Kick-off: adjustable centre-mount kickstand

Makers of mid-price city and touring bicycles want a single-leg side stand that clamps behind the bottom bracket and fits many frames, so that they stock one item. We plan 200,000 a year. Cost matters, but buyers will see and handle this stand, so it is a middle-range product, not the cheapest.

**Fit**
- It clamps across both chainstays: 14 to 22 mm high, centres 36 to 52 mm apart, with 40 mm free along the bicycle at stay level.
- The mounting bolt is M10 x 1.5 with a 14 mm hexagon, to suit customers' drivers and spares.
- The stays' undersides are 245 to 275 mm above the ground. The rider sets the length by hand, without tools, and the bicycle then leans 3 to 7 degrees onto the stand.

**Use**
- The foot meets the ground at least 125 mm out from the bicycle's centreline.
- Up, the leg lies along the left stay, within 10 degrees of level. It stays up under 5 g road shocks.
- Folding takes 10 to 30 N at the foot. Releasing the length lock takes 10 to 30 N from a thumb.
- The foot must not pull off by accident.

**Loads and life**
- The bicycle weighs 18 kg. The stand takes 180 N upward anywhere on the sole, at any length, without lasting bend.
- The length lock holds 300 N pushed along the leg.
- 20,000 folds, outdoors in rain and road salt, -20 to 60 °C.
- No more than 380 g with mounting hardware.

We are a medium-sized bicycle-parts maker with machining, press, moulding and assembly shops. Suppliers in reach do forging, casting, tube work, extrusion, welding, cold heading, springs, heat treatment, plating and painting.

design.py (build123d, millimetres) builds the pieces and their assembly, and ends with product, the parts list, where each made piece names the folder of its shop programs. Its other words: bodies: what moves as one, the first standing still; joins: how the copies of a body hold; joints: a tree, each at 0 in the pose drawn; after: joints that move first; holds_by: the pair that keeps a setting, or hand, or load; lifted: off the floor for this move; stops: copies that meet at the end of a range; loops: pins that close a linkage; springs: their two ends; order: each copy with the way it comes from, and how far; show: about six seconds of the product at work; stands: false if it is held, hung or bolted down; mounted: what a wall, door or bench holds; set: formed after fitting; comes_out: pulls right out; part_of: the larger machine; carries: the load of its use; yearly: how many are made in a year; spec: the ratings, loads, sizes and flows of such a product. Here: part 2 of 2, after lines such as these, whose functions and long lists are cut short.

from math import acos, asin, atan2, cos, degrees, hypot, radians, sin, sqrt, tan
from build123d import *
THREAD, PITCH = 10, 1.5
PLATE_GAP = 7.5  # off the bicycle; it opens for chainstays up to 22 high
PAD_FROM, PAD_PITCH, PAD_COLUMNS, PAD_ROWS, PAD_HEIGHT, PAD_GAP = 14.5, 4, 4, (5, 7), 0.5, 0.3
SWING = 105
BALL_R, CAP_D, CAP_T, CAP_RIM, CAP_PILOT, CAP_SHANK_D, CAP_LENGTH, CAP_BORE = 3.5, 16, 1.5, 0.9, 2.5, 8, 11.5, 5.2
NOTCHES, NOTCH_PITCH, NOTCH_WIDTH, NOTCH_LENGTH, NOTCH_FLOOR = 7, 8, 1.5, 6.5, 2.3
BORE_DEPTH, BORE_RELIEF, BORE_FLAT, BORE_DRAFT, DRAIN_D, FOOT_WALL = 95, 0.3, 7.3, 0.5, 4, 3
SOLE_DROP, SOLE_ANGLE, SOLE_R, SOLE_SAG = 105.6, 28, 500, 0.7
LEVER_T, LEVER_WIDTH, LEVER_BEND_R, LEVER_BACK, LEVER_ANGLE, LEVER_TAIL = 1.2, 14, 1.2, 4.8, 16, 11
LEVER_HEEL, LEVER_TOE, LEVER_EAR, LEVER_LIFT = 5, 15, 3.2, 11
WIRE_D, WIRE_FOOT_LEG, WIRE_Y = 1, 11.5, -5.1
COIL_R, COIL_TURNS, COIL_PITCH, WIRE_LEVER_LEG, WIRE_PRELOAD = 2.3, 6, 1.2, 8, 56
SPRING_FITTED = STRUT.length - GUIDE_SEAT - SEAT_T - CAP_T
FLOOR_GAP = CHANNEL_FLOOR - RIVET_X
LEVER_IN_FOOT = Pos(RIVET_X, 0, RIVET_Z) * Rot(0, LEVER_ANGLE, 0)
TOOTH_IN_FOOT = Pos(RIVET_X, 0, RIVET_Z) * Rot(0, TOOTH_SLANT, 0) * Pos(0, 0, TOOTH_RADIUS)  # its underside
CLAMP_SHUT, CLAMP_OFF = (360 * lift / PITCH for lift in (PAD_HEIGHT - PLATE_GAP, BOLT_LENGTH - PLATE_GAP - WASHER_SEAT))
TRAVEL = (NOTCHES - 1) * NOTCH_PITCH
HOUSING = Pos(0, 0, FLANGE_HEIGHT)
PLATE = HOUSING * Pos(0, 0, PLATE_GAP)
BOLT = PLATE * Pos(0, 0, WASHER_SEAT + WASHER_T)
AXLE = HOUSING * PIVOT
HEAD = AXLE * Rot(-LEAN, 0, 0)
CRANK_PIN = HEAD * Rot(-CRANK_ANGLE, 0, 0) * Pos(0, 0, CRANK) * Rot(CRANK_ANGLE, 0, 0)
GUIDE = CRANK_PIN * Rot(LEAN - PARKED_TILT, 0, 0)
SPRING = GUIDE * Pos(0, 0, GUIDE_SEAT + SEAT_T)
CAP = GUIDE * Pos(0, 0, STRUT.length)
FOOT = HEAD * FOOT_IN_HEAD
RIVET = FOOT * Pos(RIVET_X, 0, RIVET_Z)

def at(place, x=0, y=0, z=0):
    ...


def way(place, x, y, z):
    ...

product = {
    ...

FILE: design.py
    "joints": [
        {"name": "clamp", "type": "screw", "on": "frame", "moves": "bolt", "at": at(HOUSING), "axis": [0, 0, 1], "pitch": PITCH,
         "range": [CLAMP_SHUT, CLAMP_OFF], "comes_out": True},
        # plate and washer are loose on the bolt until it clamps them; the "load" is the bicycle's chainstays, and without them both drop onto the flange
        {"name": "plate", "type": "turn-slide", "on": "bolt", "moves": "plate", "at": at(PLATE), "axis": [0, 0, 1],
         "range": [PAD_HEIGHT - PLATE_GAP, 0], "holds_by": "load"},
        {"name": "washer", "type": "hinge", "on": "plate", "moves": "washer", "at": at(BOLT), "axis": [0, 0, 1]},
        # the spring, past centre, holds either stop and nothing between; "lifted" is the bicycle held upright
        {"name": "fold", "type": "hinge", "on": "frame", "moves": "leg", "at": at(AXLE), "axis": way(AXLE, 1, 0, 0), "range": [0, SWING],
         "holds_by": ["Main spring-1", "Spring cap-1"], "lifted": True},
        {"name": "guide", "type": "hinge", "on": "leg", "moves": "guide", "at": at(CRANK_PIN), "axis": way(AXLE, 1, 0, 0)},
        {"name": "cap", "type": "slide", "on": "guide", "moves": "cap", "at": at(CAP, z=-CAP_LENGTH), "axis": way(GUIDE, 0, 0, 1)},
        # it locks at each notch; the stop pin ends its travel just past the last one
        {"name": "length", "type": "slide", "on": "leg", "moves": "foot", "at": at(FOOT), "axis": way(FOOT, 0, 0, -1), "range": [0, TRAVEL],
         "after": {"lever": LEVER_LIFT}, "holds_by": ["Lock lever-1", "Leg-1"], "lifted": True},
        {"name": "lever", "type": "hinge", "on": "foot", "moves": "lever", "at": at(RIVET), "axis": way(FOOT, 0, -1, 0), "range": [0, LEVER_LIFT]},
    ],
    "loops": [{"type": "ball", "between": ["cap", "frame"], "at": at(CAP), "axis": way(AXLE, 1, 0, 0)}],
    "stops": [
        {"joint": "clamp", "at": CLAMP_SHUT, "between": ["Top plate-1", "Housing-1"]},
        {"joint": "fold", "at": 0, "between": ["Leg head-1", "Housing-1"]},
        {"joint": "fold", "at": SWING, "between": ["Leg head-1", "Housing-1"]},
        {"joint": "length", "at": 0, "between": ["Leg-1", "Foot-1"]},
        {"joint": "length", "at": TRAVEL, "between": ["Leg-1", "Stop pin-1"]},
        {"joint": "lever", "at": 0, "between": ["Lock lever-1", "Leg-1"]},
        {"joint": "lever", "at": LEVER_LIFT, "between": ["Lock lever-1", "Foot-1"]},
    ],
    "springs": [
        {"copy": "Main spring-1", "from": ["guide", at(SPRING)], "to": ["cap", at(SPRING, z=SPRING_FITTED)]},
        {"copy": "Lever spring-1", "from": ["foot", at(RIVET, FLOOR_GAP - WIRE_D / 2, WIRE_Y, -WIRE_FOOT_LEG)],
         "to": ["lever", at(FOOT * LEVER_IN_FOOT, WIRE_D / 2 - LEVER_BACK, WIRE_Y + (COIL_TURNS + 0.4) * COIL_PITCH, -WIRE_LEVER_LEG)]},
    ],
    "order": [
        {"put": ["Housing-1"]},
        {"group": "leg", "steps": [
            {"put": ["Leg head-1"]},
            {"put": ["Leg-1"], "from": way(HEAD, 0, 0, -1), "travel": 30},
            {"put": ["Leg pin-1"], "from": way(HEAD, 1, 0, 0), "travel": 25},
            {"put": ["Spring guide-1"], "from": way(GUIDE, 0, 0, 1), "travel": 20},
            {"put": ["Guide pin-1"], "from": way(HEAD, 1, 0, 0), "travel": 25},
            {"put": ["Spring seat-1"], "from": way(GUIDE, 0, 0, 1), "travel": 30},
            {"put": ["Main spring-1"], "from": way(GUIDE, 0, 0, 1), "travel": 30},
            {"put": ["Spring cap-1"], "from": way(GUIDE, 0, 0, 1), "travel": 20}]},
        # a fixture squeezes the main spring from its free length until the pivot holes line up
        {"put": ["@leg"], "from": way(AXLE, 0, 0, -1), "travel": 65},
        {"put": ["Pivot pin-1"], "from": way(AXLE, 1, 0, 0), "travel": 45},
        {"put": ["Foot-1"], "from": way(FOOT, 0, 0, -1), "travel": BORE_DEPTH + 5},
        {"put": ["Stop pin-1"], "from": way(FOOT, 0, 1, 0), "travel": 10},
        {"put": ["Lever spring-1"], "from": way(FOOT, -1, 0, 0), "travel": 20},
        # pressing the lever home winds up its spring, which is drawn as fitted
        {"put": ["Lock lever-1"], "from": way(FOOT * TOOTH_IN_FOOT, -1, 0, 0), "travel": 20},
        {"put": ["Lever rivet-1"], "from": way(FOOT, 0, 1, 0), "travel": 30},
        {"put": ["Top plate-1"], "from": [0, 0, 1], "travel": 20},
        {"put": ["Spring washer-1"], "from": [0, 0, 1], "travel": 20},
        {"put": ["Clamp bolt-1"], "from": [0, 0, 1], "travel": 60},
    ],
    "show": [
        {"move": {"fold": SWING}, "seconds": 1.3},
        {"move": {"fold": 0}, "seconds": 1.3},
        {"move": {"lever": LEVER_LIFT}, "seconds": 0.4},
        {"move": {"length": 5 * NOTCH_PITCH}, "seconds": 1},
        {"move": {"lever": 0}, "seconds": 0.4},
        {"move": {"lever": LEVER_LIFT}, "seconds": 0.4},
        {"move": {"length": 0}, "seconds": 1},
        {"move": {"lever": 0}, "seconds": 0.4},
    ],
    "spec": {"use": "bicycle, outdoor", "celsius": [-20, 60], "grams": 361, "mates": [["Housing-1", "M10"]],
             # the lock's rating: the bore's floor takes it at the shortest setting, the tooth and the window's sill at the others
             "loads": [{"on": "Foot-1", "newtons": 300, "way": way(FOOT, 0, 0, 1), "at": at(FOOT, z=-SOLE_DROP)}]},
    "carries": [{"on": ["Foot-1"], "newtons": 180, "way": [0, 0, 1]}],
}
